Subject: ladybug robot for our visitor halls

Hello,

I run the exhibit workshop of a group of children's science centres. We would like a ladybug-themed shelf service robot: a ladybug below, a flower with lit eyes and a small screen on top, and three open shelves between. It drives among visitors, who take the goods by hand. We need five a year, and my own team will maintain them.

Each shelf carries 1 kg, in items up to 125 mm tall. The robot drives by radio or along a floor line, stops for obstacles, and travels at 0.35 to 0.5 m/s. It runs for two hours on a 12 V supply. Please keep it under 1.1 m high and 15 kg empty. It has to pass a 600 mm gap and turn on the spot within a 1 m circle.

Floors are indoor, dry and level, but old: one wheel may stand 10 mm lower than the rest, and there are 10 mm cable covers, which it meets squarely.

Children lean on things. Allow for 100 N on the edge of any shelf or of the flower, 30 N pushed against the screen, and a 150 N slap on the emergency stop. Running into a wall at full speed must not break it. Releasing the stop must not restart it, and it must not drive while charging.

It also speaks, and shows visitors dust and air quality. It must take two of our construction-kit sensor modules (4.8 mm holes at 8 mm pitch). We program it by USB without opening it. Battery and base electronics must come within reach without taking the shelves off.

It would be built by a general prototype workshop that has machine tools, sheet metal, welding, wood and plastics departments, printers and a paint booth, with the usual outside suppliers for castings, mouldings, plating and circuit boards.

Regards,
Head of exhibit workshop

## Design

**What the halls ask of it**

1. **Masses for sizing.** I budget 11.4 kg empty. Solid plastic sheet may bring that to about 12.7 kg, so I size the drive for 15.7 kg with goods. I check tipping at 11.4 kg (112 N), because a light robot tips sooner. The centre of mass is estimated 11 mm behind the tower's axis and 303 mm high.

2. **The governing loads are people.** They are 100 N at a petal tip, 202 mm from the axis, and 30 N at the screen's top edge, 762 mm up. Goods add only 3 kg.

**Standing and rolling on old floors**

3. **Two driven wheels lead and two casters follow.** Turning the wheels against each other turns the robot on the spot. The 125 mm driven wheels meet a cable cover first. If the 75 mm casters led, each would need a push of 25.5/27.5 = 0.93 of its load at 10 mm.

4. **The casters share a rocking beam.** Four rigid wheels would leave one in the air over a dip. A single caster also keeps every wheel down, but swung half aside it would hold 100 N on a rear corner petal only by 112 × 0.092 = 10.3 against 100 × 0.095 = 9.5 N·m, on an estimated centre of mass; so there are two. The beam (296 x 50 x 20 mm box tube, 2 mm wall) rocks 3.1° each way, which is 13 mm between casters 240 mm apart. It then meets rubber buffers, and the stance becomes four-cornered. Two coil springs level it.

5. **Motors.** Each driven wheel carries 56.5 N loaded. Climbing 10 mm from rest takes 56.5 × 0.034 = 1.9 N·m. The chosen 12 V gearmotor gives 2.26 N·m at stall and 0.45 N·m rated. Level rolling at 3% drag needs 0.14 N·m. At 62 rpm the robot makes 0.41 m/s.

6. **The gearbox carries no wheel load.** An 8 mm stainless 303 axle runs in two 608 bearings in a milled 6061 block, and an Oldham coupling joins it to the motor. A lean on a front corner petal puts about 150 N on one wheel. At the outer bearing that is 150 × 33.5 / 50 = 100 MPa in the axle and 150 × 51.5 / 18 = 430 N on the bearing, under a third of a 608's static rating of about 1,370 N. Two dowels locate each block. The rear one stands in a slot, so the pair sets the toe without fighting over hole distance.

**A ladybug that opens under its shelves**

7. **Chassis.** One 3 mm 5052 plate carries everything. Flanges turned down at the sides and tail stiffen it and hold the skirt.

8. **Battery.** Two hours at 25 W is 50 Wh, and a sealed lead 12 V 7 Ah block holds 84 Wh at its 20-hour rate, or about 60 Wh when emptied in two hours. A lithium pack would be lighter, but those 2 kg are useful ballast. The block hangs through the plate, 28 mm above the floor.

9. **The hood parts across the columns.** A one-piece hood would have to come off over the tower. Each half lifts 25 mm: its lip rises from 100 to 125 mm, over the skirt's 122 mm nose, and its crown reaches 175 mm, under shelf bearers at 181 mm. It then draws out lengthways and bares the battery and drive board.

10. **The nose gives.** A full-speed bump brings ½ × 15.7 × 0.41² = 1.3 J. Three sensor barrels stand out 12 mm and slide against rubber rings of 530 N/mm; one ring alone takes the bump in 2.2 mm. Between the barrels the chassis edge backs the skirt after 3 mm.

**Shelves, face and flower**

11. **Two columns.** A single central pole would leave 140 mm of shelf overhanging each side and take the place of the speaker and boards. Two 56 x 2 mm PVC pipes, 230 mm apart, leave 25 mm outside them. A petal lean fore or aft bends each, at its cross-bolt holes, to 100 × 202 / (2 × 3,890) = 2.6 MPa. Slit aluminium sockets grip them 60 mm deep.

12. **Decks.** These are 3 mm PVC with 30 mm ABS rims that stiffen the edge. The round lowest deck lies on two bent angles on eight posts. The upper two are half decks on bent brackets, so the panel behind them stays free for boards and cables.

13. **Head.** Printed caps fit over the pipes, and a cross screw through both pipe walls stops them tipping off. A routed beam joins the caps and carries the drum. Round the stop button, the petal top rests on a 40 x 2 mm pipe that leads a slap down to the beam: 150 / 227 = 0.7 MPa at its lead hole.

**Stopping, charging and wiring**

14. **The stop** drops a relay that cuts the motor supply, while a second relay has the bridges short the motors. Only a separate start button restores the supply. The charger's plug and its voltage each block both relays.

15. **Braking** passes a 3 ohm resistor for each motor, which limits it to 1.1 N·m a wheel, or 34 N in all.

16. **Leads** of the motors and the line sensor pass the chassis in grommets wide enough for their plugs. Power rises behind the panel and signals rise under the speaker. The USB and charging leads leave the rear cover through glands.

**Making five a year**

Moulding tools make no sense at this number.
- Aluminium sheet: laser cut and bent. The chassis gets one milling set-up for dowel holes and slots.
- Blocks, hubs, axles, sockets, posts: turned or milled.
- Hood halves: vacuum formed ABS, with 1.5° draft.
- Skirts, rims, drum wall: ABS, laser cut flat, then bent or rolled hot.
- Decks, grille, head beam, petal top: routed.
- Caps, foot blocks, eye housing, screen case, nose mounts: printed PETG.
- Bought: motors, couplings, wheels, casters, bearings, buffers, battery, sensors, speaker, screen, switches, fasteners.

**Putting it together**

1. Press the nuts into the chassis; fit the caster beam on its yoke, then sockets and posts.
2. Build both drives on the bench and screw them in from below.
3. Fit the drive board, tray, battery and strap.
4. Bond the skirt, fit its sensors and screw it on.
5. Fit the round shelf, then lower the finished columns through it.
6. Add the panel with its board, the speaker box and the half shelves.
7. Fit the head beam, drum, eyes with screen, and petal top.
8. Fit the kit modules, plug in the tower's leads and close the rear cover; plug in the base's leads, the battery's last, then close both hoods.

**Check against the brief**

- Shelves, 1 kg each: met.
- Items 125 mm tall: met on the lower two shelves (at least 140 mm clear). Missed directly under the screen on the top shelf, where 90 mm is free, and behind it on the right, where its lead hangs lower; taller items stand in front of it. Raising the flower would worsen the push on the screen; is the room in front enough for you?
- Speed: met at the motors' 62 rpm, 0.41 m/s; under load to be tested.
- Two hours: met by estimate with a new battery, about 60 Wh at this rate against 50. Worn to 80% it gives only 48, so it must be replaced before then.
- Height: met, 957 mm.
- 600 mm gap: met, 404 mm over the petals and about 470 with the USB plug hanging out.
- 1 m turning circle: met, 0.97 m.
- 15 kg: met by estimate, 11.4 to 12.7 kg; to be weighed.
- 10 mm dip: met, 13 mm between the casters.
- 10 mm cable cover: forward met by calculation, at a friction of 0.65; to be tested. The casters that follow carry 41 N and need 41 × 0.93 = 38 N of push, and the motors give 72 N at stall. Missed backward from a crawl: swung forward, the casters carry 41 × 401 / 353 = 47 N and need 47 × 0.93 = 44 N, and the drive gives 34 N in reverse. The driven wheels then need 53.5 × 0.034 = 1.8 N·m and get 1.1, so about 3 mm is the limit there; to be tested. More reverse drive would lift the casters: may it cross covers nose first only?
- 100 N lean: tipping met. The worst front case is 8.7 against 14.1 N·m; a rear corner lean makes 100 × 0.087 = 8.7 against 112 × 0.098 = 11.0 N·m with the casters forward, and should the base still rock, a buffer catches it. Strength of shelves and flower to be tested.
- 30 N on the screen: tipping held by estimate only, even if the wheels are held; strength to be tested. At the screen's top edge it makes 22.9 N·m, and with the casters forward the weight holds 112 × 0.227 = 25.4 N·m. This sets the length of the tail: with tail and casters 80 mm further forward, the weight would hold only 17.4. With free wheels the robot rolls away. The margin is only about a tenth, so weigh the robot and find its centre of mass before release; if they fall short, it needs ballast low over the driven axle.
- 150 N on the stop: tipping met, as it presses down 115 mm behind the driven axle and at least 238 mm ahead of the casters' contact; strength to be tested.
- Wall bump: to be tested.
- Stop, restart and charging lock: provided; to be tested.
- Radio, line following, obstacle stop, speech, dust and air readings: to be tested. The obstacle stop is missed in reverse, because all three sensors face forward: the tail needs a sensor too.
- Kit modules: met, two on 4.8 mm pins at the 8 mm pitch.
- Access: met, through hoods that draw out below the shelves.
- USB: met for the tower controller, by the lead outside the rear cover. Not shown for the drive controller: loading it over the link lead, or a second USB lead, has to be worked out before release.

Two trade-offs remain. Hard braking lifts the casters of a light robot: at 112 × 0.126 / 0.303 = 47 N when it is empty, and at 122 × 0.119 / 0.333 = 44 N with 1 kg on the top shelf alone. A 2 ohm resistor would allow 42 N, which is too close. With the motor's own 12 / 5 = 2.4 ohm, 3 ohm leaves 42 × 4.4 / 5.4 = 34 N, in reverse too if the wheels start from rest, and that costs climb in reverse. Reversed at full speed, they would pull about 2 × 34 = 68 N, so the controller stops them first. There is also no holding brake, so the robot belongs on level floors.

We need your answers on tall goods and cable covers before we release the design.

design.py (build123d, millimetres) builds the pieces and their assembly, and ends with product, the parts list, where each made piece names the folder of its shop programs. Its other words: bodies: what moves as one, the first standing still; joins: how the copies of a body hold; joints: a tree, each at 0 in the pose drawn; lifted: off the floor for this move; stops: copies that meet at the end of a range; rolls: how it runs on the floor; springs: their two ends; cables: drawn only; order: each copy with the way it comes from, and how far; show: about six seconds of the product at work; along: threaded on before the wire is fixed; carries: the load of its use; yearly: how many are made in a year; spec: the ratings, loads, sizes and flows of such a product; drives: what moves each axis; tools: tool points with their payload; tolerances: datums, sizes and fits that matter, by piece. Part 1 of 4:

FILE: design.py
"""Ladybug shelf service robot: a two-wheel base, three shelves on two columns, and a flower head.
The tower's axis is x = y = 0 and the nose points to -y. Of a pair, copy 1 is on the left (-x)."""

from math import acos, asin, atan2, cos, degrees, hypot, radians, sin, sqrt, tan

from build123d import *


# ---- Standard sizes
CLEAR = {2.2: 2.5, 3: 3.4, 4: 4.5, 5: 5.5}  # clearance holes
PILOT = {2.2: 1.7, 2.9: 2.3}  # for tapping screws
PIN_HOLE = {4: 4.2, 5: 5.1}  # where a bolt locates a column
RIVET_NUT_D, RIVET_NUT_HOLE, RIVET_NUT_FLANGE = 6, 6.1, 0.8  # blind rivet nut M4
PITCH = {3: 0.5, 4: 0.7, 5: 0.8}
CLINCH_HOLE = {4: 5.4, 5: 6.4}  # self-clinching nuts
INSERT_HOLE = {3: 4, 4: 5}  # slim heat-set inserts as stocked, for a hole of d + 1
CSK_D = 6.72  # ISO 10642 M3
LEAD_IN = 0.5
PLAY, CATCH = 0.5, 0.6  # a side between cut or printed pieces; how far a snap catch reaches behind its panel
SHEET_T, SHEET_R = 2, 2  # aluminium brackets: thickness, inner bend radius

BASE_W, NOSE_Y, NOSE_R = 398, -238, 370
TAIL_Y, TAIL_R = 330, 12
SKIRT_Z, SKIRT_T = 28, 2
NOSE_TOP, CORNER_TOP, SIDE_TOP = 122, 110, 114
SHOULDER_AT, SHOULDER_R = (161, 107), 36  # the hood rolls down into the sides
HOOD_Z, HOOD_FLAT, HOOD_CROWN, HOOD_EDGE, HOOD_T = 150, 80, 460, 5, 2.4
HOOD_LIP_Z, HOOD_DRAFT, HOOD_CORNER, HOOD_PLAY = 100, 1.5, 8, 2  # the lip lies inside the skirt
STRIP_W, STRIP_T, STRIP_R, STRIP_FROM, STRIP_TO = 55, 3, 14, 5.5, 19.8  # raised strip down the nose; degrees from the top of the crown
HOOD_SEAM, HOOD_LIFT = 0.5, 25  # the hood parts across the columns, and each half lifts and draws off under the round shelf
LUG, LUG_Y = (8, 24, 11), (-150, -25, 25, 300)  # behind the hood's lip, for its screws
HOOD_STRAY = 0.2  # room for what the formed wall and its trim stray; the lugs' glue fills it
CORNER_LEG, CORNER_Z = 18, 44
SENSOR_Z, SENSOR_TURN, SENSOR_D, SENSOR_L, SENSOR_OUT = 79, 22, 18, 45, 12  # M18 x 1 barrels
GLOW_H, GLOW_PITCH, GLOW_END, GLOW_LAMP = 8, 33.3, 280, (4, 2, 1.9)  # side-emitting strip, 30 lamps a metre
CORNER_H, LUG_IN, LUG_Z = HOOD_LIP_Z - HOOD_STRAY - CORNER_Z, HOOD_T + HOOD_STRAY, HOOD_LIP_Z + LUG[2] / 2
INNER_X, NOSE_CENTRE = BASE_W / 2 - SKIRT_T, NOSE_Y + NOSE_R
NOSE_SWEEP = degrees(asin(INNER_X / (NOSE_R - SKIRT_T)))
CORNER_Y = NOSE_CENTRE - (NOSE_R - SKIRT_T) * cos(radians(NOSE_SWEEP))

# ---- Drives; the x sizes run from the robot's middle outward
AXLE_Y, TRACK, WHEEL_D, WHEEL_W, RIM_D, WEB_T, TREAD_R = -115, 340, 125, 20, 109, 6, 8
AXLE_Z = WHEEL_D / 2
MOTOR_X, MOTOR_D, MOTOR_L, MOTOR_OFFSET, MOTOR_PCD = 73, 37, 69, 7, 31  # 37D gearmotor face
MOTOR_BOSS, MOTOR_SHAFT, MOTOR_SHAFT_L = 12, 6, 22
MOUNT_W, MOUNT_DROP, MOUNT_FOOT, MOUNT_SCREWS = 42, 27, 37, [(30, -15), (30, 15)]
MOTOR_PILOT = 12.2  # centres the gearmotor's boss
BEARING_D, BEARING_BORE, BEARING_W = 22, 8, 7  # bearing 608
BEARING_SEAT, JOURNAL, DOWEL_SEAT = 22.01, 8.005, 3.98  # 22 H7: the standing rings slide in; 8 k5: the turning rings are pressed on; 4 R7
BEARING_FLOAT = 0.2  # end play of the outer rings between lip and cover
BLOCK_X, BLOCK_L, BLOCK_W, BLOCK_H, BLOCK_R = 112, 28, 44, 32, 1.5
BLOCK_LIP, BLOCK_THROAT, BLOCK_HOLE_Y, BLOCK_SCREW, BLOCK_DOWEL = 3, 19, 16, 14, 5
COVER_TAP, COVER_H, DOWEL_D, DOWEL_L, DOWEL_DEPTH = 7, 26, 4, 10, 8
AXLE_X, AXLE_L, AXLE_SLIP, COLLAR_D, FLAT_DEPTH, FLAT_L = 101, 71, 7.96, 11, 0.5, 12
COUPLING_D, COUPLING_HUB, COUPLING_DISC, COUPLING_TONGUE = 20, 10, 6, (5, 2.5)  # Oldham coupling
DISC_X = AXLE_X - COUPLING_DISC
SET_X, SET_L = {"motor": DISC_X - COUPLING_HUB / 2, "axle": AXLE_X + COUPLING_HUB / 2, "hub": 151}, 5  # set screws
HUB_D, HUB_FLANGE, HUB_FLANGE_T, HUB_NOSE, HUB_SPIGOT, HUB_SPIGOT_L, HUB_PCD, HUB_PLAY = 20, 36, 8, 4, 14, 5, 26, 0.1
BLOCK_END, WEB_X = BLOCK_X + BLOCK_L, (TRACK - WEB_T) / 2
BEARING_X = (BLOCK_X + BLOCK_LIP, BLOCK_END - BEARING_W)
MOTOR_HOLES = [(MOTOR_PCD / 2 * cos(radians(a)), MOTOR_PCD / 2 * sin(radians(a)) - MOTOR_OFFSET) for a in range(0, 360, 60)]
MOTOR_SCREWS = [(x, y) for x, y in MOTOR_HOLES if y < 0]  # the four that a key reaches past the coupling

# ---- Chassis
PLATE_Z, PLATE_T, PLATE_R = AXLE_Z + BLOCK_H / 2, 3, 4
PLATE_TOP = PLATE_Z + PLATE_T
NOSE_GAP = 3  # the plate's edge follows the nose, and backs it between the sensors
NOTCH_X, WING_X, WING_Y = 156, 188, (-46, 212)  # half width between the wheels; behind them: half width, front and rear edge
EAR_Z, EAR_PITCH, EAR_SCREW_Z = 55, 230, 64  # turned-down flanges at sides and tail, which stiffen the plate and hold the skirt
TONGUE_W, TONGUE_R, TONGUE_END, TAB_PITCH = 140, 48, 319, 90  # the plate runs on between the casters
GROMMET_HOLE, GROMMET_BORE, GROMMETS = 20, 15, [(-46, -50), (46, -50), (25, -173)]  # the plugs pass through
FUSE_AT, FUSE_D = (-110, 90), 12
DOWEL_SLOT = (5, 4.05)  # a bearing block's front dowel stands in 4 H7, its rear one in this slot, which takes up their distance
EDGE_BREAK = 0.4  # on the edges that a hand meets from below

# ---- Nose mounts: each sensor's barrel slides in a mount on the chassis, with a rubber buffer between its inner nut and the mount
# A bump at full speed and load brings 1.3 J, and squeezes one buffer of 530 N/mm by 2 mm.
SENSOR_NUT, SENSOR_PLAY = (24, 4), 0.5
NOSE_BUFFER_D, NOSE_BUFFER_BORE, NOSE_BUFFER_L, NOSE_WASHER_T = 34, 19, 10, 3
NOSE_MOUNT, NOSE_BOSS_D, NOSE_MOUNT_T, NOSE_FOOT, NOSE_SCREW_X = (56, 25), 38, 8, 18, 20
BARREL_NOTCH, BARREL_BEND = (20, 54), 48  # in the plate: width, and depth from the skirt's face; where the lead turns up
NUT_IN = NOSE_R - sqrt((NOSE_R - SKIRT_T) ** 2 - SENSOR_NUT[0] ** 2 / 3)  # the inner nut stands on its corners in the bow
NOSE_BUFFER_IN = NUT_IN + SENSOR_NUT[1] + NOSE_WASHER_T
NOSE_SEAT = NOSE_BUFFER_IN + NOSE_BUFFER_L + NOSE_MOUNT_T

# ---- Casters: both trail on one beam that rocks about y, so that all four wheels stay loaded either way, and the tower has no give in pitch
REAR_X, REAR_Y = 120, 262  # so far back that a push on the screen is held with the casters swung forward
CASTER_D, CASTER_W, CASTER_H, CASTER_TRAIL, CASTER_PLATE, CASTER_HOLES, CASTER_T = 75, 20, 96, 24, 50, 38, 2
CASTER_BEAM, CASTER_BEAM_WALL, CASTER_BEAM_R = (296, 50, 20), 2, 0.5  # stock box tube
PIVOT_D, PIVOT_SHANK, PIVOT_L, PIVOT_THREAD, PIVOT_HEAD = 8, 7.96, 60, (6, 11), (13, 5.5)  # shoulder screw ISO 7379, 8 f9
PIVOT_WASHER = (12, 6.4, 1.6)  # ISO 7089 M6
BUSH_D, BUSH_L, BUSH_FLANGE, BUSH_FLANGE_T, BUSH_GRIP = 10, 5.5, 15, 1, 0.05  # flanged plain bearing, oversize for its H7 seat
YOKE_W, YOKE_PLAY, YOKE_HOLES = 50, 0.6, (34, 24)
BUFFER_X, BUFFER_D, BUFFER_TIP, BUFFER_H = 55, 12, 10.1, 12  # the beam meets it with one caster 13 above the other
SPRING_D, SPRING_WIRE, SPRING_FREE, SPRING_COILS = 16.5, 1.8, 20, 3  # round the buffers; they level the beam with 1 N m a degree
CASTER_BEAM_Z = CASTER_H + RIVET_NUT_FLANGE
PIVOT_Z, SPRING_L = CASTER_BEAM_Z + CASTER_BEAM[2] / 2, CASTER_BEAM_Z - PLATE_TOP
YOKE_L = CASTER_BEAM[1] + 2 * BUSH_FLANGE_T + YOKE_PLAY + 2 * PLATE_T
BUFFER_REACH = (BUFFER_X + BUFFER_TIP / 2, PIVOT_Z - PLATE_TOP - BUFFER_H)
BEAM_ROCK = round(degrees(atan2(*BUFFER_REACH[::-1]) - asin(CASTER_BEAM[2] / 2 / hypot(*BUFFER_REACH))), 1)

# ---- Battery and boards in the base
BATTERY, BATTERY_Y, BATTERY_Z, BATTERY_PLAY = (151, 65, 94), 14, 28, 3  # 12 V 7 Ah block; it brings the centre of mass under the tower
TERMINAL_X, TERMINAL_Y, TERMINAL, TERMINAL_H = -68, 20, (7, 4.8, 0.8), 3.5  # 4.8 mm tabs, which point to the middle
RECEPTACLE, RECEPTACLE_GRIP = (20, 7.5, 4.4), 0.04
TRAY_W, TRAY_SCREW_X, TRAY_NOTCH, STRAP_W, HOLD_Y, HOLD_END = 60, 20, 9, 25, 48, 56
PAD_T = 7  # 10 mm foam, squeezed
BOARD_T, BOARD_R, BOARD_SCREW_HOLE, STANDOFF_L = 1.6, 3, 3.2, 10
DRIVE_BOARD, DRIVE_BOARD_HOLES, DRIVE_BOARD_Y = (172, 84), (120, 74), -107  # over the motors
DRIVE_PLUGS = {  # middles of the sockets on the board
    "battery": (-8, 2), "charge": (-26, -1), "tower": (16, -1), "left motor": (-58, 20), "right motor": (58, 20),
    "left encoder": (-59, -14), "right encoder": (59, -14), "left sensor": (-45, -36), "middle sensor": (-30, -36),
    "link": (0, -36), "line": (22, -36), "right sensor": (44, -36), "glow": (44, -22)}
LINE_Y, LINE_PITCH, LINE_DROP = -178, 90, 50  # its lenses are 20 above the floor, and clear a 13 mm sill
TERMINAL_Z = BATTERY_Z + BATTERY[2] + TERMINAL_H

# ---- Columns
COLUMN_X, COLUMN_D, COLUMN_WALL, COLUMN_TOP, COLUMN_PLAY = 115, 56, 2, 827, 0.5
SOCKET_D, SOCKET_H, SOCKET_FLANGE, SOCKET_FLOOR, SOCKET_THROAT, SOCKET_PCD = 62, 65, 86, 5, 50, 74
SOCKET_PLAY, SOCKET_FLATS, SOCKET_SLIT, SOCKET_SLIT_L = 0.2, 66, 3, 54  # the cross bolt draws the two halves shut on the pipe
CROSS_BOLT_Z, POST_D, POST_TAP = PLATE_TOP + 53, 10, 15
COLUMN_Z, BOLT_OFF = PLATE_TOP + SOCKET_FLOOR, SOCKET_PCD / 2 * cos(radians(45))
OUTER_POSTS, INNER_POSTS = ([(s * x, t * BOLT_OFF) for s in (-1, 1) for t in (-1, 1)] for x in (COLUMN_X + BOLT_OFF, COLUMN_X - BOLT_OFF))
POSTS = OUTER_POSTS + INNER_POSTS
BEAM_X, BEAM_GAP, BEAM_Y = 153, 10, 34  # foot blocks and column caps: outer end, inner end, half depth
FOOT_H, FOOT_SCREW_X = 14, 22
BEAM_WINDOW, BEAM_WINDOW_X = (32, 46), 52

SHELF_D, RIM_T, RIM_H, RIM_LIP, RIM_SWEEP, DECK_T = 336, 3, 30, 10, 184, 3
LOW_Z, SHELF_Z = 208, (411, 611)
SEAM = 0.3  # degrees left open where a rolled strip closes
RIM_SEAM, RIM_SEAM_TURN = (0.6, 0.3), (21, 4)  # the seam on the middle and the top rim, scored: width, depth; degrees right of the front
SIGNAL_HOLE, SIGNAL_Y = 18, -35
POWER_HOLE, POWER_Y = 26, 61
BRACKET_FROM, BRACKET_TO, BRACKET_KNEE, BRACKET_H, BRACKET_TIP, BRACKET_W = 20, -125, -30, 30, 14, 19
HEEL_W, HEEL_H = 18, 57  # the brackets' web reaches down the column
BRACKET_BOLTS, DECK_SCREW_X, DECK_SCREW_Y = (12, 49), 75, (-55, -110)
BEARER_X, BEARER_W, BEARER_H, BEARER_L, BEARER_KNEE, BEARER_CUT = 78, 20, 24, 280, 40, 12  # an angle on each column's posts, under the round deck
DECK_R, BRACKET_X, FOOT_TOP, POST_L = SHELF_D / 2 - RIM_T, COLUMN_X - COLUMN_D / 2 - RIVET_NUT_FLANGE, LOW_Z + FOOT_H, LOW_Z - DECK_T - SHEET_T - COLUMN_Z

# ---- Centre panel and what it carries
PANEL_W, PANEL_T, PANEL_TOP = 170, 3, 831
SPINE_D, COVER_T, COVER_R = 50, 2, 3  # rear cover
RIB_H, RIB_T, RIB_SCREW_X, RIB_SLOT, RIB_Z = 14, 3, 52, (76, 32), (230, 597, 824)
TOWER_BOARD, TOWER_BOARD_HOLES, TOWER_BOARD_AT = (92, 72), (82, 62), (-8, 489)
TOWER_PLUGS = {  # middles of the sockets on the board
    "rocker": (-29, 30), "stop": (-17.5, 30), "right eye": (-6, 30), "left eye": (5.5, 30), "meter": (17, 30),
    "screen": (-34, 20), "right kit": (-18, 20), "left kit": (-2, 20), "radio": (36, 20),
    "audio": (-29, -30), "power": (-11, -29), "link": (7, -30), "dust": (24, -30), "air": (36, -19)}
METER_AT, METER_FACE, METER_BODY, METER_KEY, METER_KEY_AT = (-8, 560), (77, 42), (72, 38), 8, (28, -10)
ROCKER_AT, ROCKER_BODY = (53, 555), (19, 12.7)
PANEL_HOLES = {"eyes": (0, 798, 14), "kit": (-20, 745, 15), "screen": (72, 630, 16), "speaker": (20, 385, 20)}  # each passes its leads' plugs
PANEL_WINDOW, PANEL_WINDOW_AT = (23, 20), (-68, 427)
EDGE_STRIP, EDGE_STRIPS = (5, 195), [(-1, 613), (1, 613), (1, 412)]  # raised edges of the panel: side, lower end
RADIO_AT, GLAND_D, USB_Z, CHARGE_Z, VENT_Z = (-62, 545), 12, 370, 250, (290, 735)
PLUG_AT, USB_AT, USB_LEAN = (-153, 36, 282), (244, 192), 28  # the charging plug and the programming plug, on their leads
PANEL_BACK = BEAM_Y + PANEL_T
SPINE_BACK, SPINE_Y = PANEL_BACK + SPINE_D, PANEL_BACK + (SPINE_D - COVER_T) / 2

# ---- Speaker box
FACE_FLAT, FACE_EDGE, FACE_FOLD, FACE_R, FACE_T = 226, 10, 18, 4, 3
FACE_TOP, CHEEK_W, CHEEK_RIB, CHEEK_WEB, CHEEK_SCREWS, FACE_SCREW_Z = 402, 8, 11, 2, (250, 365), 365
GRILLE_Z, GRILLE_D, GRILLE_H, GRILLE_T, GRILLE_RING, GRILLE_SCREW_X = 311, 158, 5, 2, 13, 70
SLOT_FIELD, SLOT_ROWS, SLOT_ROW, SLOT_PITCH, SLOT = 122, 10, 11.4, 4, (2.2, 6.4)
GRILLE_ROWS = [(y, int(sqrt((SLOT_FIELD / 2 - 1) ** 2 - y**2) / SLOT_PITCH))  # height, and slots on each side of the middle one
               for y in ((k - (SLOT_ROWS - 1) / 2) * SLOT_ROW for k in range(SLOT_ROWS))]
SPEAKER_D, SPEAKER_HOLE, SPEAKER_PCD, SPEAKER_T = 130, 112, 123, 2
AMP_X, AMP_Z, AMP_PITCH, AMP_GAP, MIC_AT = 84, 273.5, 37, 3, (-95, 331)
DUST, DUST_LEAD, DUST_NOTCH_Z = (46, 30, 17), (-18, 282.5), 240
DUST_WINDOW, DUST_NOTCH = 3 * SLOT_PITCH + SLOT[0], (13, 30)  # four slots of the grille run into one, for the sensor's plug
AIR, AIR_AT, AIR_CAP = (19, 34, 47), (-123, -56), 7

# ---- Head
CAP_H, HEAD_BEAM_L, DRUM_Z = 21, 294, 853
CAP_PLAY, CAP_PIN_Z, HEAD_SCREW_AT, HEAD_WALL, HEAD_FLOOR = 0.4, 819, [(26, 0), (78, -24), (78, 24)], 4, 3
CAP_SCREW_L, CAP_TIP_ROOM = 65, 1  # the screw crosses both walls of the pipe, and ends in a blind hole in the cap's front wall
HEAD_POCKETS = [(0, 32), (-50, 36), (50, 36), (-115, 56), (115, 56)]  # middle, length
DRUM_D, DRUM_H, DRUM_T, DRUM_FLOOR_T = 344, 72, 3, 4
DRUM_RING_W, DRUM_RING_T, PETAL_RECESS, PETAL_PLAY = 14, 6, 2.5, 0.6
DRUM_WEB_X, DRUM_WEB_T, DRUM_WEB_HOLE, DRUM_WEB_PITCH = 85, 3, 40, 56  # beside the head screws
PETALS, PETAL_TIP, PETAL_NOTCH, PETAL_T, PETAL_EDGE = 8, 202, 176, 5, 0.8
STOP_D, STOP_H, START_D, START_Y = 22, 27, 12, 70  # both buttons are pressed downward, between the wheels
STOP_POST_D, STOP_POST_WALL, STOP_LEAD_HOLE, START_LEAD_HOLE, START_LEAD_Z = 40, 2, 12, 6, 885
PETAL_NOTCH_R = 3.5  # room for the cutter
EYE_W, EYE_H, EYE_R, EYE_FRONT, EYE_WINDOW, EYE_WINDOW_Z = 178, 85, 10, -100, (162, 61), 810.5
EYE_WALL, EYE_ROOF, EYE_FRAME, CARRIER_Y, CARRIER_T = 3, 6, 4, -80, 2
CARRIER_SCREWS, EYE_SCREW_X, EYE_SCREW_Y = (162, 66), 68, (-70, -44)
EYE_Z, EYE_GAP, RING_D, RING_BORE, RING_LAMPS, LAMP_CIRCLE = 810, 81, 72, 53, 24, 62
BACK_WINDOW, BACK_WINDOW_Z = (98, 34), 807  # seen through the rings
RING_PLUG, RING_PLUG_ROOM = (0, -31), (12, 16)  # socket on the ring's back
CASE_W, CASE_H, CASE_D, CASE_R, CASE_FRONT, CASE_WINDOW, CASE_LIP, SCREEN_LEAD_X = 86, 66, 16.4, 6, -80, (76, 51), 1.6, 29
SCREEN, CASE_SCREWS, HANGER_W, HANGER_BAR = (78, 56, 12), (68, 61.4), 56, 14  # 3.2 inch module
HANGER_SCREW = (37, 25)  # their heads show over the screen's corners: from the middle, and ahead of the case's back
KIT_PITCH, KIT_HOLE, KIT_W, KIT_X, KIT_Z, KIT_HOLES = 8, 4.8, 7.4, -158, 820, 9  # kit beams: 4.8 holes at 8 pitch
KIT_CAP_PINS, KIT_RED_PINS, KIT_END_PINS, KIT_BLOCK_AT = (3, 8), (0, 2), (-24, 8), (148, 26)
KIT_SEAT, KIT_SEAT_DEPTH = 4.72, KIT_PITCH + 0.5  # reamed tight for the slit friction pins
KIT_SEAT_POSITION = 0.05  # the two seats of one kit part are reamed through one bushed jig plate
GYRO, GYRO_X, LIGHT = (40, 22, 23), -156, (20, 48, 22)
CAP_Z, PETAL_Z, EYE_BOTTOM = PANEL_TOP - CAP_H, DRUM_Z + DRUM_H, DRUM_Z - EYE_H
TOP_Z, STOP_POST_L = PETAL_Z + PETAL_T, DRUM_H + PETAL_RECESS - DRUM_FLOOR_T
CAVITY_H, CAVITY_Z = EYE_H - EYE_WALL - EYE_ROOF, EYE_BOTTOM + (EYE_H + EYE_WALL - EYE_ROOF) / 2
CASE_Z, PETAL_PCD = EYE_BOTTOM - 1 - CASE_H / 2, DRUM_D - 2 * DRUM_T - DRUM_RING_W
HEAD_SCREWS = [(s * x, y) for s in (-1, 1) for x, y in HEAD_SCREW_AT]
EYE_SCREWS = [(s * EYE_SCREW_X, y) for s in (-1, 1) for y in EYE_SCREW_Y]

# ---- Goods on the shelves
CUBE, CUBE_AT, TUB, TUB_AT = 56, (92, -82), (100, 72, 124), (70, -74)
BAND_D, BAND_H, BANDS = 62, 12, [(-55, -118, 0), (-90, -62, 0), (-90, -62, 1), (-90, -62, 2)]

UP, DOWN, RIGHT, LEFT, BACK, FRONT = (0, 0, 1), (0, 0, -1), (1, 0, 0), (-1, 0, 0), (0, 1, 0), (0, -1, 0)
ON_BASE = (Align.CENTER, Align.CENTER, Align.MIN)
UNDER = (Align.CENTER, Align.CENTER, Align.MAX)


# ======================================================================== sketches and places
def grid(w, h, x=0, y=0):
    """The four corners of a hole pattern."""
    return [(x + i * w / 2, y + j * h / 2) for i in (-1, 1) for j in (-1, 1)]


def polar(d, count, start=0):
    return [(d / 2 * cos(a), d / 2 * sin(a)) for a in (radians(start + 360 * k / count) for k in range(count))]


def seat(x, y, z, way=UP):
    """A place whose z axis points that way."""
    return Plane((x, y, z), z_dir=way).location


def facing(y, x=0, z=0):
    """Upright, seen from the front: its x is x, its y is up, its z points at the viewer."""
    return Plane((x, y, z), x_dir=RIGHT, z_dir=FRONT)


def backing(y, x=0, z=0):
    """Upright, seen from behind."""
    return Plane((x, y, z), x_dir=LEFT, z_dir=BACK)


def on_axle(x):
    """On the right axle, about the middle between the wheels: its z runs outward, its y is up."""
    return Plane((x, 0, AXLE_Z), x_dir=BACK, z_dir=RIGHT).location


def circles(d, places):
    with BuildSketch() as s:
        with Locations(*places):
            Circle(d / 2)
    return s.sketch


def folded(corners, t, r):
    """The section of a bent sheet, from the corners of its middle line."""
    with BuildSketch() as s:
        with BuildLine():
            FilletPolyline(*corners, radius=r + t / 2)
        trace(line_width=t)
    return s.sketch.clean()


def band(radius, t, sweep):
    """The section of a rolled strip, even about -y."""
    with BuildSketch() as s:
        with BuildLine():
            outer = CenterArc((0, 0), radius, -90 - sweep / 2, sweep)
            inner = CenterArc((0, 0), radius - t, -90 - sweep / 2, sweep)
            Line(outer @ 0, inner @ 0)
            Line(outer @ 1, inner @ 1)
        make_face()
    return s.sketch


def base_plan(inset, corner=0):
    """The base from above, so far inside the skirt's outer face."""
    x, tail = BASE_W / 2 - inset, TAIL_Y - inset
    y = NOSE_CENTRE - sqrt((NOSE_R - inset) ** 2 - x**2)
    with BuildSketch() as s:
        with BuildLine():
            ThreePointArc((-x, y), (0, NOSE_Y + inset), (x, y))
            Polyline((x, y), (x, tail), (-x, tail), (-x, y))
        make_face()
        fillet(s.vertices().group_by(Axis.Y)[-1], TAIL_R - inset)
        if corner:
            fillet(s.vertices().group_by(Axis.Y)[0], corner)
    return s.sketch


def drilled(d, depth):
    """A blind hole down from z = 0, with the drill's point."""
    with BuildPart() as p:
        Cylinder(d / 2, depth, align=UNDER)
        with Locations((0, 0, -depth)):
            Cone(0, d / 2, d / 2 * tan(radians(20)), align=UNDER)
    return p.part


def tapped(d, depth):
    """A blind thread, drilled three pitches deeper."""
    with BuildPart() as p:
        Cylinder(d / 2, depth, align=UNDER)
        add(drilled(d - PITCH[d], depth + 3 * PITCH[d]))
    return p.part


def turned(*corners):
    """The half section of a round piece about z, from (radius, z) corners."""
    with BuildSketch() as s:
        with BuildLine():
            Polyline(*corners, close=True)
        make_face()
    return Plane.XZ * s.sketch


SIDES = [Rot(0, 0, 180), Rot(0, 0, 0)]
DRIVES = [Pos(0, AXLE_Y) * side for side in SIDES]
SENSOR_PLACES = [Pos(0, NOSE_CENTRE) * Rot(0, 0, a) * facing(-NOSE_R, z=SENSOR_Z).location for a in (-SENSOR_TURN, 0, SENSOR_TURN)]
NOSE_SEATS = [place * Pos(0, 0, -NOSE_SEAT) for place in SENSOR_PLACES]
NOSE_SCREWS = [tuple((place * Pos(s * NOSE_SCREW_X, 0, -NOSE_FOOT / 2)).position)[:2] for place in NOSE_SEATS for s in (-1, 1)]
CASTERS, BUFFERS = ([(s * x, REAR_Y) for s in (-1, 1)] for x in (REAR_X, BUFFER_X))
CASTER_SCREWS = [p for x, y in CASTERS for p in grid(CASTER_HOLES, CASTER_HOLES, x, y)]
YOKE_SCREWS = grid(*YOKE_HOLES, 0, REAR_Y)
PIVOT_PLACE = seat(0, REAR_Y + YOKE_L / 2, PIVOT_Z, BACK)
TRAY_SCREWS = grid(2 * TRAY_SCREW_X, 2 * HOLD_Y, 0, BATTERY_Y)
STRAP_SCREWS = [(0, BATTERY_Y + s * HOLD_Y) for s in (-1, 1)]
MOUNT_AT = [(s * (MOTOR_X + x), AXLE_Y + y) for s in (-1, 1) for x, y in MOUNT_SCREWS]
BLOCK_SCREWS = grid(2 * (BLOCK_X + BLOCK_SCREW), 2 * BLOCK_HOLE_Y, 0, AXLE_Y)
DOWELS = grid(2 * (BLOCK_X + BLOCK_DOWEL), 2 * BLOCK_HOLE_Y, 0, AXLE_Y)
FRONT_DOWELS, REAR_DOWELS = DOWELS[::2], DOWELS[1::2]
DRIVE_STANDOFFS = grid(*DRIVE_BOARD_HOLES, 0, DRIVE_BOARD_Y)
LINE_STANDOFFS = [(s * LINE_PITCH / 2, LINE_Y) for s in (-1, 1)]
SKIRT_SCREWS = [seat(s * INNER_X, (sum(WING_Y) + j * EAR_PITCH) / 2, EAR_SCREW_Z, (s, 0, 0)) for s in (-1, 1) for j in (-1, 1)]
SKIRT_SCREWS += [seat(s * TAB_PITCH / 2, TAIL_Y - SKIRT_T, EAR_SCREW_Z, BACK) for s in (-1, 1)]
HOOD_SCREWS = [seat(s * INNER_X, y, LUG_Z, (s, 0, 0)) for s in (-1, 1) for y in LUG_Y]
DECK_SCREWS = [(s * DECK_SCREW_X, y) for s in (-1, 1) for y in DECK_SCREW_Y]
BRACKET_BOLT_Z = [z - DECK_T - drop for z in SHELF_Z for drop in BRACKET_BOLTS]
RIB_SCREWS = [(s * RIB_SCREW_X, z) for z in RIB_Z for s in (-1, 1)]
FOOT_INSERTS = [(s * RIB_SCREW_X, LOW_Z + FOOT_H / 2) for s in (-1, 1)]
TOWER_STANDOFFS = grid(*TOWER_BOARD_HOLES, *TOWER_BOARD_AT)
CHEEK_AT = [(s * GRILLE_SCREW_X, z) for s in (-1, 1) for z in CHEEK_SCREWS]
SPEAKER_SCREWS = [(x, GRILLE_Z + z) for x, z in polar(SPEAKER_PCD, 4, 45)]
AMP_SCREWS = [(AMP_X, AMP_Z + s * AMP_PITCH / 2) for s in (-1, 1)]
HANGER_SCREWS = [(s * HANGER_SCREW[0], CASE_FRONT + CASE_D - HANGER_SCREW[1]) for s in (-1, 1)]
FERRITE_RUN = [(66, 0, 644), (SCREEN_LEAD_X, -66.6, 696)]  # the screen's lead, from the panel up to the case
STRIP_PLACE = Pos(0, -HOOD_FLAT, HOOD_Z - HOOD_CROWN) * Rot((STRIP_FROM + STRIP_TO) / 2, 0, 0) * Plane((0, 0, 0), x_dir=BACK, z_dir=LEFT).location
GLAND_PLACES = [seat(s * PANEL_W / 2, SPINE_Y, z, (s, 0, 0)) for s, z in ((-1, CHARGE_Z), (1, USB_Z))]
USB_PLACE = Pos(USB_AT[0], SPINE_Y, USB_AT[1]) * Rot(0, 180 - USB_LEAN, 0)
DRIVE_BOARD_PLACE = Pos(0, DRIVE_BOARD_Y, PLATE_TOP + STANDOFF_L)
TOWER_BOARD_PLACE = backing(PANEL_BACK + STANDOFF_L, *TOWER_BOARD_AT).location


# ======================================================================== chassis
def chassis_sheet():
    """The chassis as it is cut and bent."""
    half, tail, (front, rear) = PLATE_T / 2, TAIL_Y - SKIRT_T, WING_Y
    side = [(TONGUE_W / 2, TONGUE_END), (TONGUE_W / 2, rear), (WING_X, rear), (WING_X, front), (NOTCH_X, front), (NOTCH_X, NOSE_Y)]
    with BuildPart() as p:
        with BuildSketch(Plane.XY.offset(PLATE_Z)) as plan:
            with BuildLine():
                Polyline(*side[::-1], *[(-x, y) for x, y in side], close=True)
            make_face()
            fillet(plan.vertices().filter_by(lambda v: hypot(abs(v.X) - TONGUE_W / 2, v.Y - rear) < 1), TONGUE_R)
            fillet(plan.vertices().filter_by(lambda v: hypot(abs(v.X) - NOTCH_X, v.Y - front) < 1), 10)
            add(base_plan(SKIRT_T + NOSE_GAP), mode=Mode.INTERSECT)
            for s in (-1, 0, 1):  # the mounts' seats; the outer two run out to the sides
                with Locations(Pos(0, NOSE_CENTRE) * Rot(0, 0, s * SENSOR_TURN) * Pos(0, -NOSE_R)):
                    SlotOverall(2 * BARREL_NOTCH[1], BARREL_NOTCH[0], rotation=90, mode=Mode.SUBTRACT)
                    with Locations((s * PLATE_T, 0)):
                        RectangleRounded(NOSE_MOUNT[0] + 2 * PLATE_T * (1 + abs(s)), 2 * NOSE_SEAT, 2, mode=Mode.SUBTRACT)
            with Locations((0, BATTERY_Y)):
                RectangleRounded(BATTERY[0] + BATTERY_PLAY, BATTERY[1] + BATTERY_PLAY, 6, mode=Mode.SUBTRACT)
        extrude(amount=PLATE_T, dir=UP)
        tab = [(TONGUE_END - 1, PLATE_Z + half), (tail - half, PLATE_Z + half), (tail - half, EAR_Z)]
        extrude(Plane.YZ * folded(tab, PLATE_T, PLATE_R), TONGUE_W / 2, both=True)
        for s in (-1, 1):
            ear = [(s * (WING_X - 1), PLATE_Z + half), (s * (INNER_X - half), PLATE_Z + half), (s * (INNER_X - half), EAR_Z)]
            extrude(facing(rear) * folded(ear, PLATE_T, PLATE_R), rear - front, dir=FRONT)
        with BuildSketch(Plane.XY.offset(PLATE_Z)):
            add(circles(CLINCH_HOLE[4], NOSE_SCREWS + TRAY_SCREWS + STRAP_SCREWS + MOUNT_AT))
            add(circles(CLINCH_HOLE[5], BLOCK_SCREWS))
            add(circles(CLEAR[5], POSTS))
            add(circles(CLEAR[4], YOKE_SCREWS))
            add(circles(CLEAR[3], LINE_STANDOFFS + DRIVE_STANDOFFS))
            add(circles(GROMMET_HOLE, GROMMETS))
            add(circles(FUSE_D + 0.4, [FUSE_AT]))
        extrude(amount=PLATE_T, mode=Mode.SUBTRACT)
        with Locations(*SKIRT_SCREWS):
            Cylinder(CLINCH_HOLE[4] / 2, PLATE_T, align=UNDER, mode=Mode.SUBTRACT)
    return p.part


def make_chassis():
    with BuildPart() as p:
        add(chassis_sheet())
        with BuildSketch(Plane.XY.offset(PLATE_Z)):
            add(circles(DOWEL_D, FRONT_DOWELS))
            with Locations(*REAR_DOWELS):
                SlotOverall(*DOWEL_SLOT, rotation=90)
        extrude(amount=PLATE_T, mode=Mode.SUBTRACT)
        chamfer(p.edges(Select.LAST).group_by(Axis.Z)[0], LEAD_IN)
        chamfer(p.edges().group_by(Axis.Z)[0], EDGE_BREAK)
    return p.part


def top_hat(width, height, holes):
    """A strip bent over the battery; its feet stand on z = 0."""
    wall, half = (BATTERY[1] + BATTERY_PLAY + SHEET_T) / 2, SHEET_T / 2
    line = [(-HOLD_END, half), (-wall, half), (-wall, height + half), (wall, height + half), (wall, half), (HOLD_END, half)]
    with BuildPart() as p:
        extrude(Plane.YZ * folded(line, SHEET_T, SHEET_R), width / 2, both=True)
        extrude(holes, SHEET_T, mode=Mode.SUBTRACT)
    return p.part


def make_battery_tray():
    with BuildSketch() as holes:
        add(circles(CLEAR[4], grid(2 * TRAY_SCREW_X, 2 * HOLD_Y)))
        with Locations((0, -HOLD_END), (0, HOLD_END)):
            SlotCenterToCenter(2 * (HOLD_END - HOLD_Y), TRAY_NOTCH, rotation=90)  # round the strap's nuts
    return top_hat(TRAY_W, PLATE_Z - BATTERY_Z, holes.sketch)


def make_battery_strap():
    return top_hat(STRAP_W, BATTERY_Z + BATTERY[2] + PAD_T - PLATE_TOP, circles(CLEAR[4], [(0, -HOLD_Y), (0, HOLD_Y)]))


def make_caster_beam():
    """About its pivot, which lies along y."""
    length, w, h = CASTER_BEAM
    with BuildPart() as p:
        with BuildSketch(Plane.YZ):
            RectangleRounded(w, h, CASTER_BEAM_R)
            Rectangle(w - 2 * CASTER_BEAM_WALL, h - 2 * CASTER_BEAM_WALL, mode=Mode.SUBTRACT)
        extrude(amount=length / 2, both=True)
        extrude(Plane.XZ * circles(BUSH_D, [(0, 0)]), w, both=True, mode=Mode.SUBTRACT)  # H7
        extrude(Pos(0, -REAR_Y) * circles(RIVET_NUT_HOLE, CASTER_SCREWS), -h, mode=Mode.SUBTRACT)
    return p.part


def make_pivot_yoke():
    """Stands on the chassis, with a cheek before and behind the caster beam."""
    half, y, rise = PLATE_T / 2, (YOKE_L - PLATE_T) / 2, PIVOT_Z - PLATE_TOP
    top = rise + CASTER_BEAM[2] / 2
    with BuildPart() as p:
        extrude(Plane.YZ * folded([(-y, top), (-y, half), (y, half), (y, top)], PLATE_T, PLATE_R), YOKE_W / 2, both=True)
        fillet(p.edges().filter_by(Axis.Y).group_by(Axis.Z)[-1], 10)
        extrude(Plane.XZ * circles(PIVOT_D, [(0, rise)]), YOKE_L, both=True, mode=Mode.SUBTRACT)  # H7
        extrude(circles(CLINCH_HOLE[4], grid(*YOKE_HOLES)), PLATE_T, mode=Mode.SUBTRACT)
    return p.part


def make_caster_spring():
    with BuildPart() as p:
        Cylinder(SPRING_D / 2, SPRING_L, align=ON_BASE)
        Hole(SPRING_D / 2 - SPRING_WIRE)
    return p.part


# ======================================================================== drives: z runs outward along the axle, y is up
def make_motor_bracket():
    top, half = PLATE_Z - AXLE_Z, SHEET_T / 2
    with BuildPart() as p:
        extrude(Plane.YZ * folded([(-MOUNT_DROP, half), (top - half, half), (top - half, MOUNT_FOOT)], SHEET_T, SHEET_R), MOUNT_W / 2, both=True)
        fillet(p.edges().filter_by(Axis.Z).group_by(Axis.Y)[0], 6)
        with BuildSketch():
            Circle(MOTOR_PILOT / 2)
            add(circles(CLEAR[3], MOTOR_SCREWS))
        extrude(amount=SHEET_T, mode=Mode.SUBTRACT)
        with Locations(*[seat(y, top, x, BACK) for x, y in MOUNT_SCREWS]):
            Cylinder(CLEAR[4] / 2, SHEET_T, align=UNDER, mode=Mode.SUBTRACT)
    return p.part


def make_bearing_block():
    with BuildPart() as p:
        with BuildSketch() as s:
            Rectangle(BLOCK_W, BLOCK_H)
            fillet(s.vertices().group_by(Axis.Y)[0], BLOCK_R)
        extrude(amount=BLOCK_L)
        r, lip = BEARING_SEAT / 2, BLOCK_LIP - BEARING_FLOAT  # for two bearings 608
        revolve(turned((0, 0), (BLOCK_THROAT / 2, 0), (BLOCK_THROAT / 2, lip), (r, lip), (r, BLOCK_L - LEAD_IN), (r + LEAD_IN, BLOCK_L), (0, BLOCK_L)), Axis.Z, mode=Mode.SUBTRACT)
        for y in (-BLOCK_HOLE_Y, BLOCK_HOLE_Y):
            with Locations(seat(y, 0, BLOCK_L)):
                add(tapped(3, COVER_TAP), mode=Mode.SUBTRACT)
            with Locations(seat(y, BLOCK_H / 2, BLOCK_SCREW, BACK)):
                Cylinder(CLEAR[5] / 2, BLOCK_H, align=UNDER, mode=Mode.SUBTRACT)
            with Locations(seat(y, BLOCK_H / 2, BLOCK_DOWEL, BACK)):
                add(drilled(DOWEL_SEAT, DOWEL_DEPTH), mode=Mode.SUBTRACT)
    return p.part


def make_bearing_cover():
    with BuildPart() as p:
        with BuildSketch():
            RectangleRounded(BLOCK_W, COVER_H, 4)
            Circle(BLOCK_THROAT / 2, mode=Mode.SUBTRACT)
            add(circles(CLEAR[3], [(-BLOCK_HOLE_Y, 0), (BLOCK_HOLE_Y, 0)]), mode=Mode.SUBTRACT)
        extrude(amount=SHEET_T)
    return p.part


def make_axle():
    slip, r, collar, c = AXLE_SLIP / 2, JOURNAL / 2, COLLAR_D / 2, LEAD_IN
    a, b = (x - AXLE_X for x in BEARING_X)
    with BuildPart() as p:
        revolve(turned((0, 0), (slip - c, 0), (slip, c), (slip, a - 0.2), (r, a), (r, a + BEARING_W), (collar, a + BEARING_W), (collar, b), (r, b),
                       (r, b + BEARING_W), (slip, b + BEARING_W + 0.2), (slip, AXLE_L - c), (slip - c, AXLE_L), (0, AXLE_L)), Axis.Z)
        with Locations(*[(0, FLAT_DEPTH - BEARING_BORE / 2, SET_X[k] - AXLE_X) for k in ("axle", "hub")]):
            Box(COLLAR_D, 2, FLAT_L, align=(Align.CENTER, Align.MAX, Align.CENTER), mode=Mode.SUBTRACT)
    return p.part


def make_hub():
    """Its nose stops on the inner ring of the outboard bearing; its spigot centres the wheel."""
    bore, nose, r, flange, spigot, c = BEARING_BORE / 2, COLLAR_D / 2, HUB_D / 2, HUB_FLANGE / 2, (HUB_SPIGOT - HUB_PLAY) / 2, LEAD_IN
    face = WEB_X - BLOCK_END
    back, end = face - HUB_FLANGE_T, face + HUB_SPIGOT_L
    with BuildPart() as p:
        revolve(turned((bore + c, 0), (nose, 0), (nose, HUB_NOSE), (r - c, HUB_NOSE), (r, HUB_NOSE + c), (r, back), (flange - c, back), (flange, back + c), (flange, face - c),
                       (flange - c, face), (spigot, face), (spigot, end - c), (spigot - c, end), (bore + c, end), (bore, end - c), (bore, c)), Axis.Z)
        extrude(Pos(0, 0, back) * circles(4, polar(HUB_PCD, 4, 45)), HUB_FLANGE_T, mode=Mode.SUBTRACT)  # M4
        with Locations(seat(0, 0, SET_X["hub"] - BLOCK_END, FRONT)):
            Cylinder(2, r, align=ON_BASE, mode=Mode.SUBTRACT)  # M4
    return p.part


# ======================================================================== shell
def crown(inset):
    """The ladybug's back: a dome ahead of the tower, which runs on straight to the tail."""
    top, radius, reach = HOOD_Z - inset, HOOD_CROWN - inset, 200
    with BuildSketch() as half:
        with BuildLine():
            arc = CenterArc((HOOD_FLAT, top - radius), radius, 90, -degrees(asin(reach / radius)))
            Polyline(arc @ 1, ((arc @ 1).X, SKIRT_Z), (0, SKIRT_Z), (0, top), arc @ 0)
        make_face()
    with BuildPart() as p:
        revolve(Rot(0, 0, 180) * Plane.XZ.location * half.sketch, Axis.Z, 180)
        extrude(p.faces().filter_by(Plane.XZ), TAIL_Y + 10, dir=BACK)
    return p.part


def hood_body(inset, foot=HOOD_LIP_Z):
    """All that lies under the hood's skin, so far inside it, from the height foot up."""
    lean = tan(radians(HOOD_DRAFT))
    with BuildPart() as p:
        below = (HOOD_LIP_Z - foot) * lean
        extrude(Pos(0, 0, foot) * base_plan(SKIRT_T + inset - below, HOOD_CORNER - inset + below), HOOD_Z + 2 - foot, dir=UP, taper=HOOD_DRAFT)
        add(crown(inset), mode=Mode.INTERSECT)
        back = p.faces().filter_by(lambda f: f.normal_at().Z > 0.5)
        rim = [e for e in back.edges() if sum(e in f.edges() for f in back) == 1]
        fillet(rim, HOOD_EDGE - inset)
        with BuildSketch(Plane.XZ):
            with Locations(SHOULDER_AT):
                with Locations((4, 0)):
                    Rectangle(50, 50, align=(Align.MIN, Align.MIN))
                Circle(SHOULDER_R - inset, mode=Mode.SUBTRACT)
            mirror(about=Plane.YZ)
        extrude(amount=TAIL_Y + 10, both=True, mode=Mode.SUBTRACT)
    return p.part


def hood_notches():
    """Round the columns' sockets and posts, open to the seam; under the round shelf."""
    with BuildSketch() as s:
        with Locations((-COLUMN_X, 0), (COLUMN_X, 0)):
            RectangleRounded(SOCKET_D + 2 * HOOD_PLAY, SOCKET_D + 2 * HOOD_PLAY, POST_D / 2 + HOOD_PLAY)
    return s.sketch


def cable_notch(y, width):
    with BuildSketch() as s:
        with Locations((0, y / 2)):
            SlotCenterToCenter(abs(y), width, rotation=90)
    return s.sketch


def hood_half(side, notch):
    """The front half (side -1) or the rear one."""
    with BuildPart() as p:
        add(hood_body(0))
        add(hood_body(HOOD_T, HOOD_LIP_Z - 1), mode=Mode.SUBTRACT)
        split(bisect_by=Plane((0, side * HOOD_SEAM / 2, 0), z_dir=(0, side, 0)))
        with BuildSketch(Plane.XY.offset(HOOD_Z)):
            add(hood_notches())
            add(notch)
        extrude(amount=-20, mode=Mode.SUBTRACT)
        extrude(Plane.YZ * circles(CLEAR[3], [(y, LUG_Z) for y in LUG_Y if side * y > 0]), BASE_W, both=True, mode=Mode.SUBTRACT)
    return p.part


def make_hood():
    return hood_half(-1, cable_notch(SIGNAL_Y, SIGNAL_HOLE))


def make_tail_hood():
    return hood_half(1, cable_notch(POWER_Y, POWER_HOLE))


def make_hood_lug():
    """Bonded behind the hood's lip, whose draft it follows; its screw lies along x."""
    depth, length, height = LUG
    lean = height * tan(radians(HOOD_DRAFT))
    with BuildPart() as p:
        with BuildSketch(Plane.XZ):
            Polygon((-depth, -height / 2), (0, -height / 2), (-lean, height / 2), (-depth, height / 2), align=None)
        extrude(amount=length / 2, both=True)
        extrude(Plane.YZ * circles(INSERT_HOLE[3], [(0, 0)]), -depth, mode=Mode.SUBTRACT)
    return p.part


def make_nose_strip():
    """Bent to the hood's crown, about z; its rounded end lies toward +x."""
    with BuildPart() as p:
        extrude(band(HOOD_CROWN + STRIP_T, STRIP_T, STRIP_TO - STRIP_FROM), STRIP_W / 2, both=True)
        fillet(p.edges().filter_by(lambda e: e.length < 2 * STRIP_T).group_by(Axis.X)[-1], STRIP_R)
    return p.part


def make_nose_skirt():
    with BuildPart() as p:
        extrude(Pos(0, NOSE_CENTRE, SKIRT_Z) * band(NOSE_R, SKIRT_T, 2 * NOSE_SWEEP), HOOD_Z - SKIRT_Z, dir=UP)
        with BuildSketch(facing(0)):
            with BuildLine():
                arc = ThreePointArc((-BASE_W / 2, CORNER_TOP), (0, NOSE_TOP), (BASE_W / 2, CORNER_TOP))
                Polyline(arc @ 1, (BASE_W / 2, 0), (-BASE_W / 2, 0), arc @ 0)
            make_face()
        extrude(amount=NOSE_R, both=True, mode=Mode.INTERSECT)
        with Locations(*SENSOR_PLACES):
            Cylinder((SENSOR_D + SENSOR_PLAY) / 2, 10, mode=Mode.SUBTRACT)
    return p.part

def make_nose_mount():
    """Seen from the front, about the sensor's axis. Its back, z = 0, bears on the chassis' edge, and its two feet lie on the plate."""
    sole = PLATE_TOP - SENSOR_Z
    with BuildPart() as p:
        with BuildSketch():
            RectangleRounded(*NOSE_MOUNT, 2)
            Circle(NOSE_BOSS_D / 2)
            Circle((SENSOR_D + SENSOR_PLAY) / 2, mode=Mode.SUBTRACT)
        extrude(amount=NOSE_MOUNT_T)
        chamfer(p.faces().sort_by(Axis.Z)[-1].inner_wires()[0].edges(), LEAD_IN)
        with BuildSketch():
            RectangleRounded(*NOSE_MOUNT, 2)
            with Locations((0, sole)):
                Rectangle(*NOSE_MOUNT, align=(Align.CENTER, Align.MAX), mode=Mode.SUBTRACT)
            Rectangle(BARREL_NOTCH[0], NOSE_BOSS_D, mode=Mode.SUBTRACT)
        extrude(amount=-NOSE_FOOT)
        extrude(Plane.XZ * circles(CLEAR[4], [(s * NOSE_SCREW_X, -NOSE_FOOT / 2) for s in (-1, 1)]), NOSE_BOSS_D, dir=BACK, mode=Mode.SUBTRACT)
    return p.part


def make_side_skirt():
    """Both sides and the tail, in one strip."""
    x, tail = INNER_X + SKIRT_T / 2, TAIL_Y - SKIRT_T / 2
    with BuildPart() as p:
        extrude(Pos(0, 0, SKIRT_Z) * folded([(-x, CORNER_Y), (-x, tail), (x, tail), (x, CORNER_Y)], SKIRT_T, TAIL_R - SKIRT_T), SIDE_TOP - SKIRT_Z, dir=UP)
        with BuildSketch(Plane.YZ):
            with BuildLine():
                TangentArc((0, SIDE_TOP), (CORNER_Y, CORNER_TOP), tangent=(-1, 0))
                Polyline((CORNER_Y, CORNER_TOP), (CORNER_Y, SIDE_TOP), (0, SIDE_TOP))
            make_face()
        extrude(amount=BASE_W, both=True, mode=Mode.SUBTRACT)
        with Locations(*SKIRT_SCREWS):
            Cylinder(CLEAR[4] / 2, SKIRT_T, align=ON_BASE, mode=Mode.SUBTRACT)
        with Locations(*HOOD_SCREWS):
            Cylinder(CLEAR[3] / 2, SKIRT_T, align=ON_BASE, mode=Mode.SUBTRACT)
    return p.part


def make_skirt_corner():
    """Bonded into the corner between nose and side, just under the hood's lip; the left one stands on its head."""
    with BuildPart() as p:
        with BuildSketch() as s:
            add(Pos(-INNER_X, -CORNER_Y) * base_plan(SKIRT_T))
            Polygon((0, CORNER_LEG), (-3, CORNER_LEG), (-CORNER_LEG, -7), (-CORNER_LEG + 3, -CORNER_LEG), (0, -CORNER_LEG), align=None, mode=Mode.INTERSECT)
            fillet(s.vertices(), 1)
        extrude(amount=CORNER_H / 2, both=True)
    return p.part


# ======================================================================== columns and shelves
def make_column_socket():
    """A split clamp: two slits part its sleeve across the cross bolt."""
    bore, r, flange, c = (COLUMN_D + SOCKET_PLAY) / 2, SOCKET_D / 2, SOCKET_FLANGE / 2, LEAD_IN
    with BuildPart() as p:
        revolve(turned((SOCKET_THROAT / 2, 0), (flange, 0), (flange, SOCKET_FLOOR - c), (flange - c, SOCKET_FLOOR), (r, SOCKET_FLOOR), (r, SOCKET_H - c), (r - c, SOCKET_H),
                       (bore + 1, SOCKET_H), (bore, SOCKET_H - 1), (bore, SOCKET_FLOOR), (SOCKET_THROAT / 2, SOCKET_FLOOR)), Axis.Z)
        Box(SOCKET_FLATS, SOCKET_FLATS, SOCKET_H, align=ON_BASE, mode=Mode.INTERSECT)
        extrude(circles(CLEAR[5], polar(SOCKET_PCD, 4, 45)), SOCKET_FLOOR, mode=Mode.SUBTRACT)
        with BuildSketch(Plane.YZ):
            with Locations((0, SOCKET_H)):
                SlotOverall(2 * SOCKET_SLIT_L, SOCKET_SLIT, rotation=90)
        extrude(amount=SOCKET_D, both=True, mode=Mode.SUBTRACT)
        with Locations(seat(0, 0, CROSS_BOLT_Z - PLATE_TOP, BACK)):
            Cylinder(CLEAR[5] / 2, SOCKET_FLANGE, mode=Mode.SUBTRACT)
    return p.part


def make_deck_post():
    r, length, c = POST_D / 2, POST_L, LEAD_IN
    with BuildPart() as p:
        revolve(turned((0, 0), (r - c, 0), (r, c), (r, length - c), (r - c, length), (0, length)), Axis.Z)
        with Locations(seat(0, 0, 0, DOWN), seat(0, 0, length)):
            add(tapped(5, POST_TAP), mode=Mode.SUBTRACT)
    return p.part


def make_column():
    """The left one is the right one turned round."""
    with BuildPart() as p:
        Cylinder(COLUMN_D / 2, COLUMN_TOP - COLUMN_Z, align=ON_BASE)
        Hole(COLUMN_D / 2 - COLUMN_WALL)
        with Locations(seat(0, 0, CROSS_BOLT_Z - COLUMN_Z, BACK)):
            Cylinder(PIN_HOLE[5] / 2, COLUMN_D + 2, mode=Mode.SUBTRACT)
        with Locations(*[seat(0, 0, z - COLUMN_Z, LEFT) for z in BRACKET_BOLT_Z]):
            Cylinder(RIVET_NUT_HOLE / 2, COLUMN_D, align=ON_BASE, mode=Mode.SUBTRACT)
        with Locations(seat(0, 0, CAP_PIN_Z - COLUMN_Z, BACK)):
            Cylinder(PIN_HOLE[4] / 2, COLUMN_D + 2, mode=Mode.SUBTRACT)
    return p.part


def beam_plan(side):
    """Half of a grey cross beam, about its column."""
    with BuildSketch() as s:
        with Locations((side * ((BEAM_X + BEAM_GAP) / 2 - COLUMN_X), 0)):
            RectangleRounded(BEAM_X - BEAM_GAP, 2 * BEAM_Y, 3)
        with Locations((side * (BEAM_WINDOW_X - COLUMN_X), 0)):
            RectangleRounded(*BEAM_WINDOW, 5, mode=Mode.SUBTRACT)
    return s.sketch


def make_foot_block():
    """The left one is the right one turned over."""
    with BuildPart() as p:
        with BuildSketch():
            add(beam_plan(1))
            Circle(COLUMN_D / 2 + COLUMN_PLAY, mode=Mode.SUBTRACT)
            add(circles(CLEAR[5], polar(SOCKET_PCD, 4, 45)), mode=Mode.SUBTRACT)
            add(circles(CLEAR[4], [(FOOT_SCREW_X - COLUMN_X, 0)]), mode=Mode.SUBTRACT)
        extrude(amount=FOOT_H / 2, both=True)
        chamfer(p.edges().filter_by(GeomType.CIRCLE).filter_by(lambda e: e.radius > COLUMN_D / 2), 0.8)
        with Locations(seat(RIB_SCREW_X - COLUMN_X, BEAM_Y, 0, BACK)):
            Cylinder(INSERT_HOLE[4] / 2, 8, align=UNDER, mode=Mode.SUBTRACT)
    return p.part


def kit_seats(side):
    """Where the kit's pins go into a column cap."""
    if side < 0:
        seats = [seat(KIT_X + k * KIT_PITCH + COLUMN_X, -BEAM_Y, KIT_Z - CAP_Z, FRONT) for k in KIT_CAP_PINS]
    else:
        seats = [seat(BEAM_X - COLUMN_X, y, KIT_Z - CAP_Z, RIGHT) for y in KIT_END_PINS]
    return [*seats, seat(side * (KIT_BLOCK_AT[0] - COLUMN_X), KIT_BLOCK_AT[1], 0, DOWN)]


def column_cap(side):
    with BuildPart() as p:
        extrude(beam_plan(side), CAP_H)
        bore = COLUMN_D / 2 + CAP_PLAY
        revolve(turned((0, 0), (bore + 1, 0), (bore, 1), (bore, COLUMN_TOP - CAP_Z), (0, COLUMN_TOP - CAP_Z)), Axis.Z, mode=Mode.SUBTRACT)
        with Locations(*[(side * (x - COLUMN_X), y, CAP_H) for x, y in HEAD_SCREW_AT]):
            Cylinder(INSERT_HOLE[4] / 2, 12, align=UNDER, mode=Mode.SUBTRACT)
        with Locations(seat(side * (RIB_SCREW_X - COLUMN_X), BEAM_Y, RIB_Z[2] - CAP_Z, BACK), seat(0, BEAM_Y, CAP_PIN_Z - CAP_Z, BACK)):
            Cylinder(INSERT_HOLE[4] / 2, 8, align=UNDER, mode=Mode.SUBTRACT)
        with Locations(seat(0, 0, CAP_PIN_Z - CAP_Z, FRONT)):
            Cylinder(CLEAR[4] / 2, CAP_SCREW_L + CAP_TIP_ROOM - BEAM_Y, align=ON_BASE, mode=Mode.SUBTRACT)
        with Locations(*kit_seats(side)):
            add(drilled(KIT_SEAT, KIT_SEAT_DEPTH), mode=Mode.SUBTRACT)
    return p.part


def make_left_cap():
    return column_cap(-1)


def make_right_cap():
    return column_cap(1)


def make_round_deck():
    with BuildPart() as p:
        with BuildSketch():
            Circle(DECK_R)
            add(circles(COLUMN_D + 2 * COLUMN_PLAY, [(-COLUMN_X, 0), (COLUMN_X, 0)]), mode=Mode.SUBTRACT)
            add(circles(CLEAR[5], POSTS), mode=Mode.SUBTRACT)
            add(circles(CLEAR[4], [(-FOOT_SCREW_X, 0), (FOOT_SCREW_X, 0)]), mode=Mode.SUBTRACT)
            add(circles(SIGNAL_HOLE, [(0, SIGNAL_Y)]), mode=Mode.SUBTRACT)
            add(circles(POWER_HOLE, [(0, POWER_Y)]), mode=Mode.SUBTRACT)
        extrude(amount=-DECK_T)
    return p.part


def make_deck_bearer():
    """About its column; the left one is the right one turned round. Its flange lies on the four posts, under the deck at z = 0, and reaches the rim both ways."""
    half, web, pad, end = SHEET_T / 2, BEARER_X - COLUMN_X, BOLT_OFF + POST_D, BEARER_L / 2
    edge = web + BEARER_W
    side = [(pad, pad), (edge, pad), (edge, end - BEARER_CUT), (edge - BEARER_CUT, end), (web, end)]
    with BuildPart() as p:
        extrude(Plane.XZ * folded([(web + half, -BEARER_H), (web + half, -half), (pad, -half)], SHEET_T, SHEET_R), end, both=True)
        with BuildSketch() as plan:
            Polygon(*side, *[(x, -y) for x, y in side[::-1]], align=None)
            fillet(plan.vertices().filter_by(lambda v: abs(v.Y) < pad + 1), 6)
            Circle(COLUMN_D / 2 + COLUMN_PLAY, mode=Mode.SUBTRACT)
            add(circles(CLEAR[5], polar(SOCKET_PCD, 4, 45)), mode=Mode.SUBTRACT)
        extrude(amount=BEARER_H, dir=DOWN, mode=Mode.INTERSECT)
        with BuildSketch(Plane.YZ):
            Polygon((BEARER_KNEE, -BEARER_H), (end, -BEARER_H), (end, -BRACKET_TIP), align=None)
            mirror(about=Plane.YZ)
        extrude(amount=COLUMN_X, both=True, mode=Mode.SUBTRACT)
    return p.part


def make_half_deck():
    """Notched round the columns, with a tongue that reaches the centre panel."""
    notch = COLUMN_D / 2 + COLUMN_PLAY
    with BuildPart() as p:
        with BuildSketch():
            Circle(DECK_R)
            Rectangle(SHELF_D, SHELF_D, align=(Align.CENTER, Align.MIN), mode=Mode.SUBTRACT)
            Rectangle(2 * (COLUMN_X - notch), BEAM_Y, align=(Align.CENTER, Align.MIN))
            add(circles(2 * notch, [(-COLUMN_X, 0), (COLUMN_X, 0)]), mode=Mode.SUBTRACT)
        extrude(amount=-DECK_T)
        with Locations(*DECK_SCREWS):
            CounterSinkHole(CLEAR[3] / 2, CSK_D / 2, counter_sink_angle=90)
    return p.part


def make_round_rim():
    with BuildPart() as p:
        extrude(band(SHELF_D / 2, RIM_T, 360 - SEAM), RIM_H, dir=UP)
    return p.part


def half_rim(seam=None):
    with BuildPart() as p:
        extrude(band(SHELF_D / 2, RIM_T, RIM_SWEEP), RIM_H, dir=UP)
        if seam:
            with Locations(Rot(0, 0, seam) * Pos(0, -SHELF_D / 2)):
                Box(RIM_SEAM[0], 2 * RIM_SEAM[1], RIM_H, align=ON_BASE, mode=Mode.SUBTRACT)
    return p.part


def make_half_rim():
    return half_rim(RIM_SEAM_TURN[0])


def make_top_rim():
    return half_rim(RIM_SEAM_TURN[1])
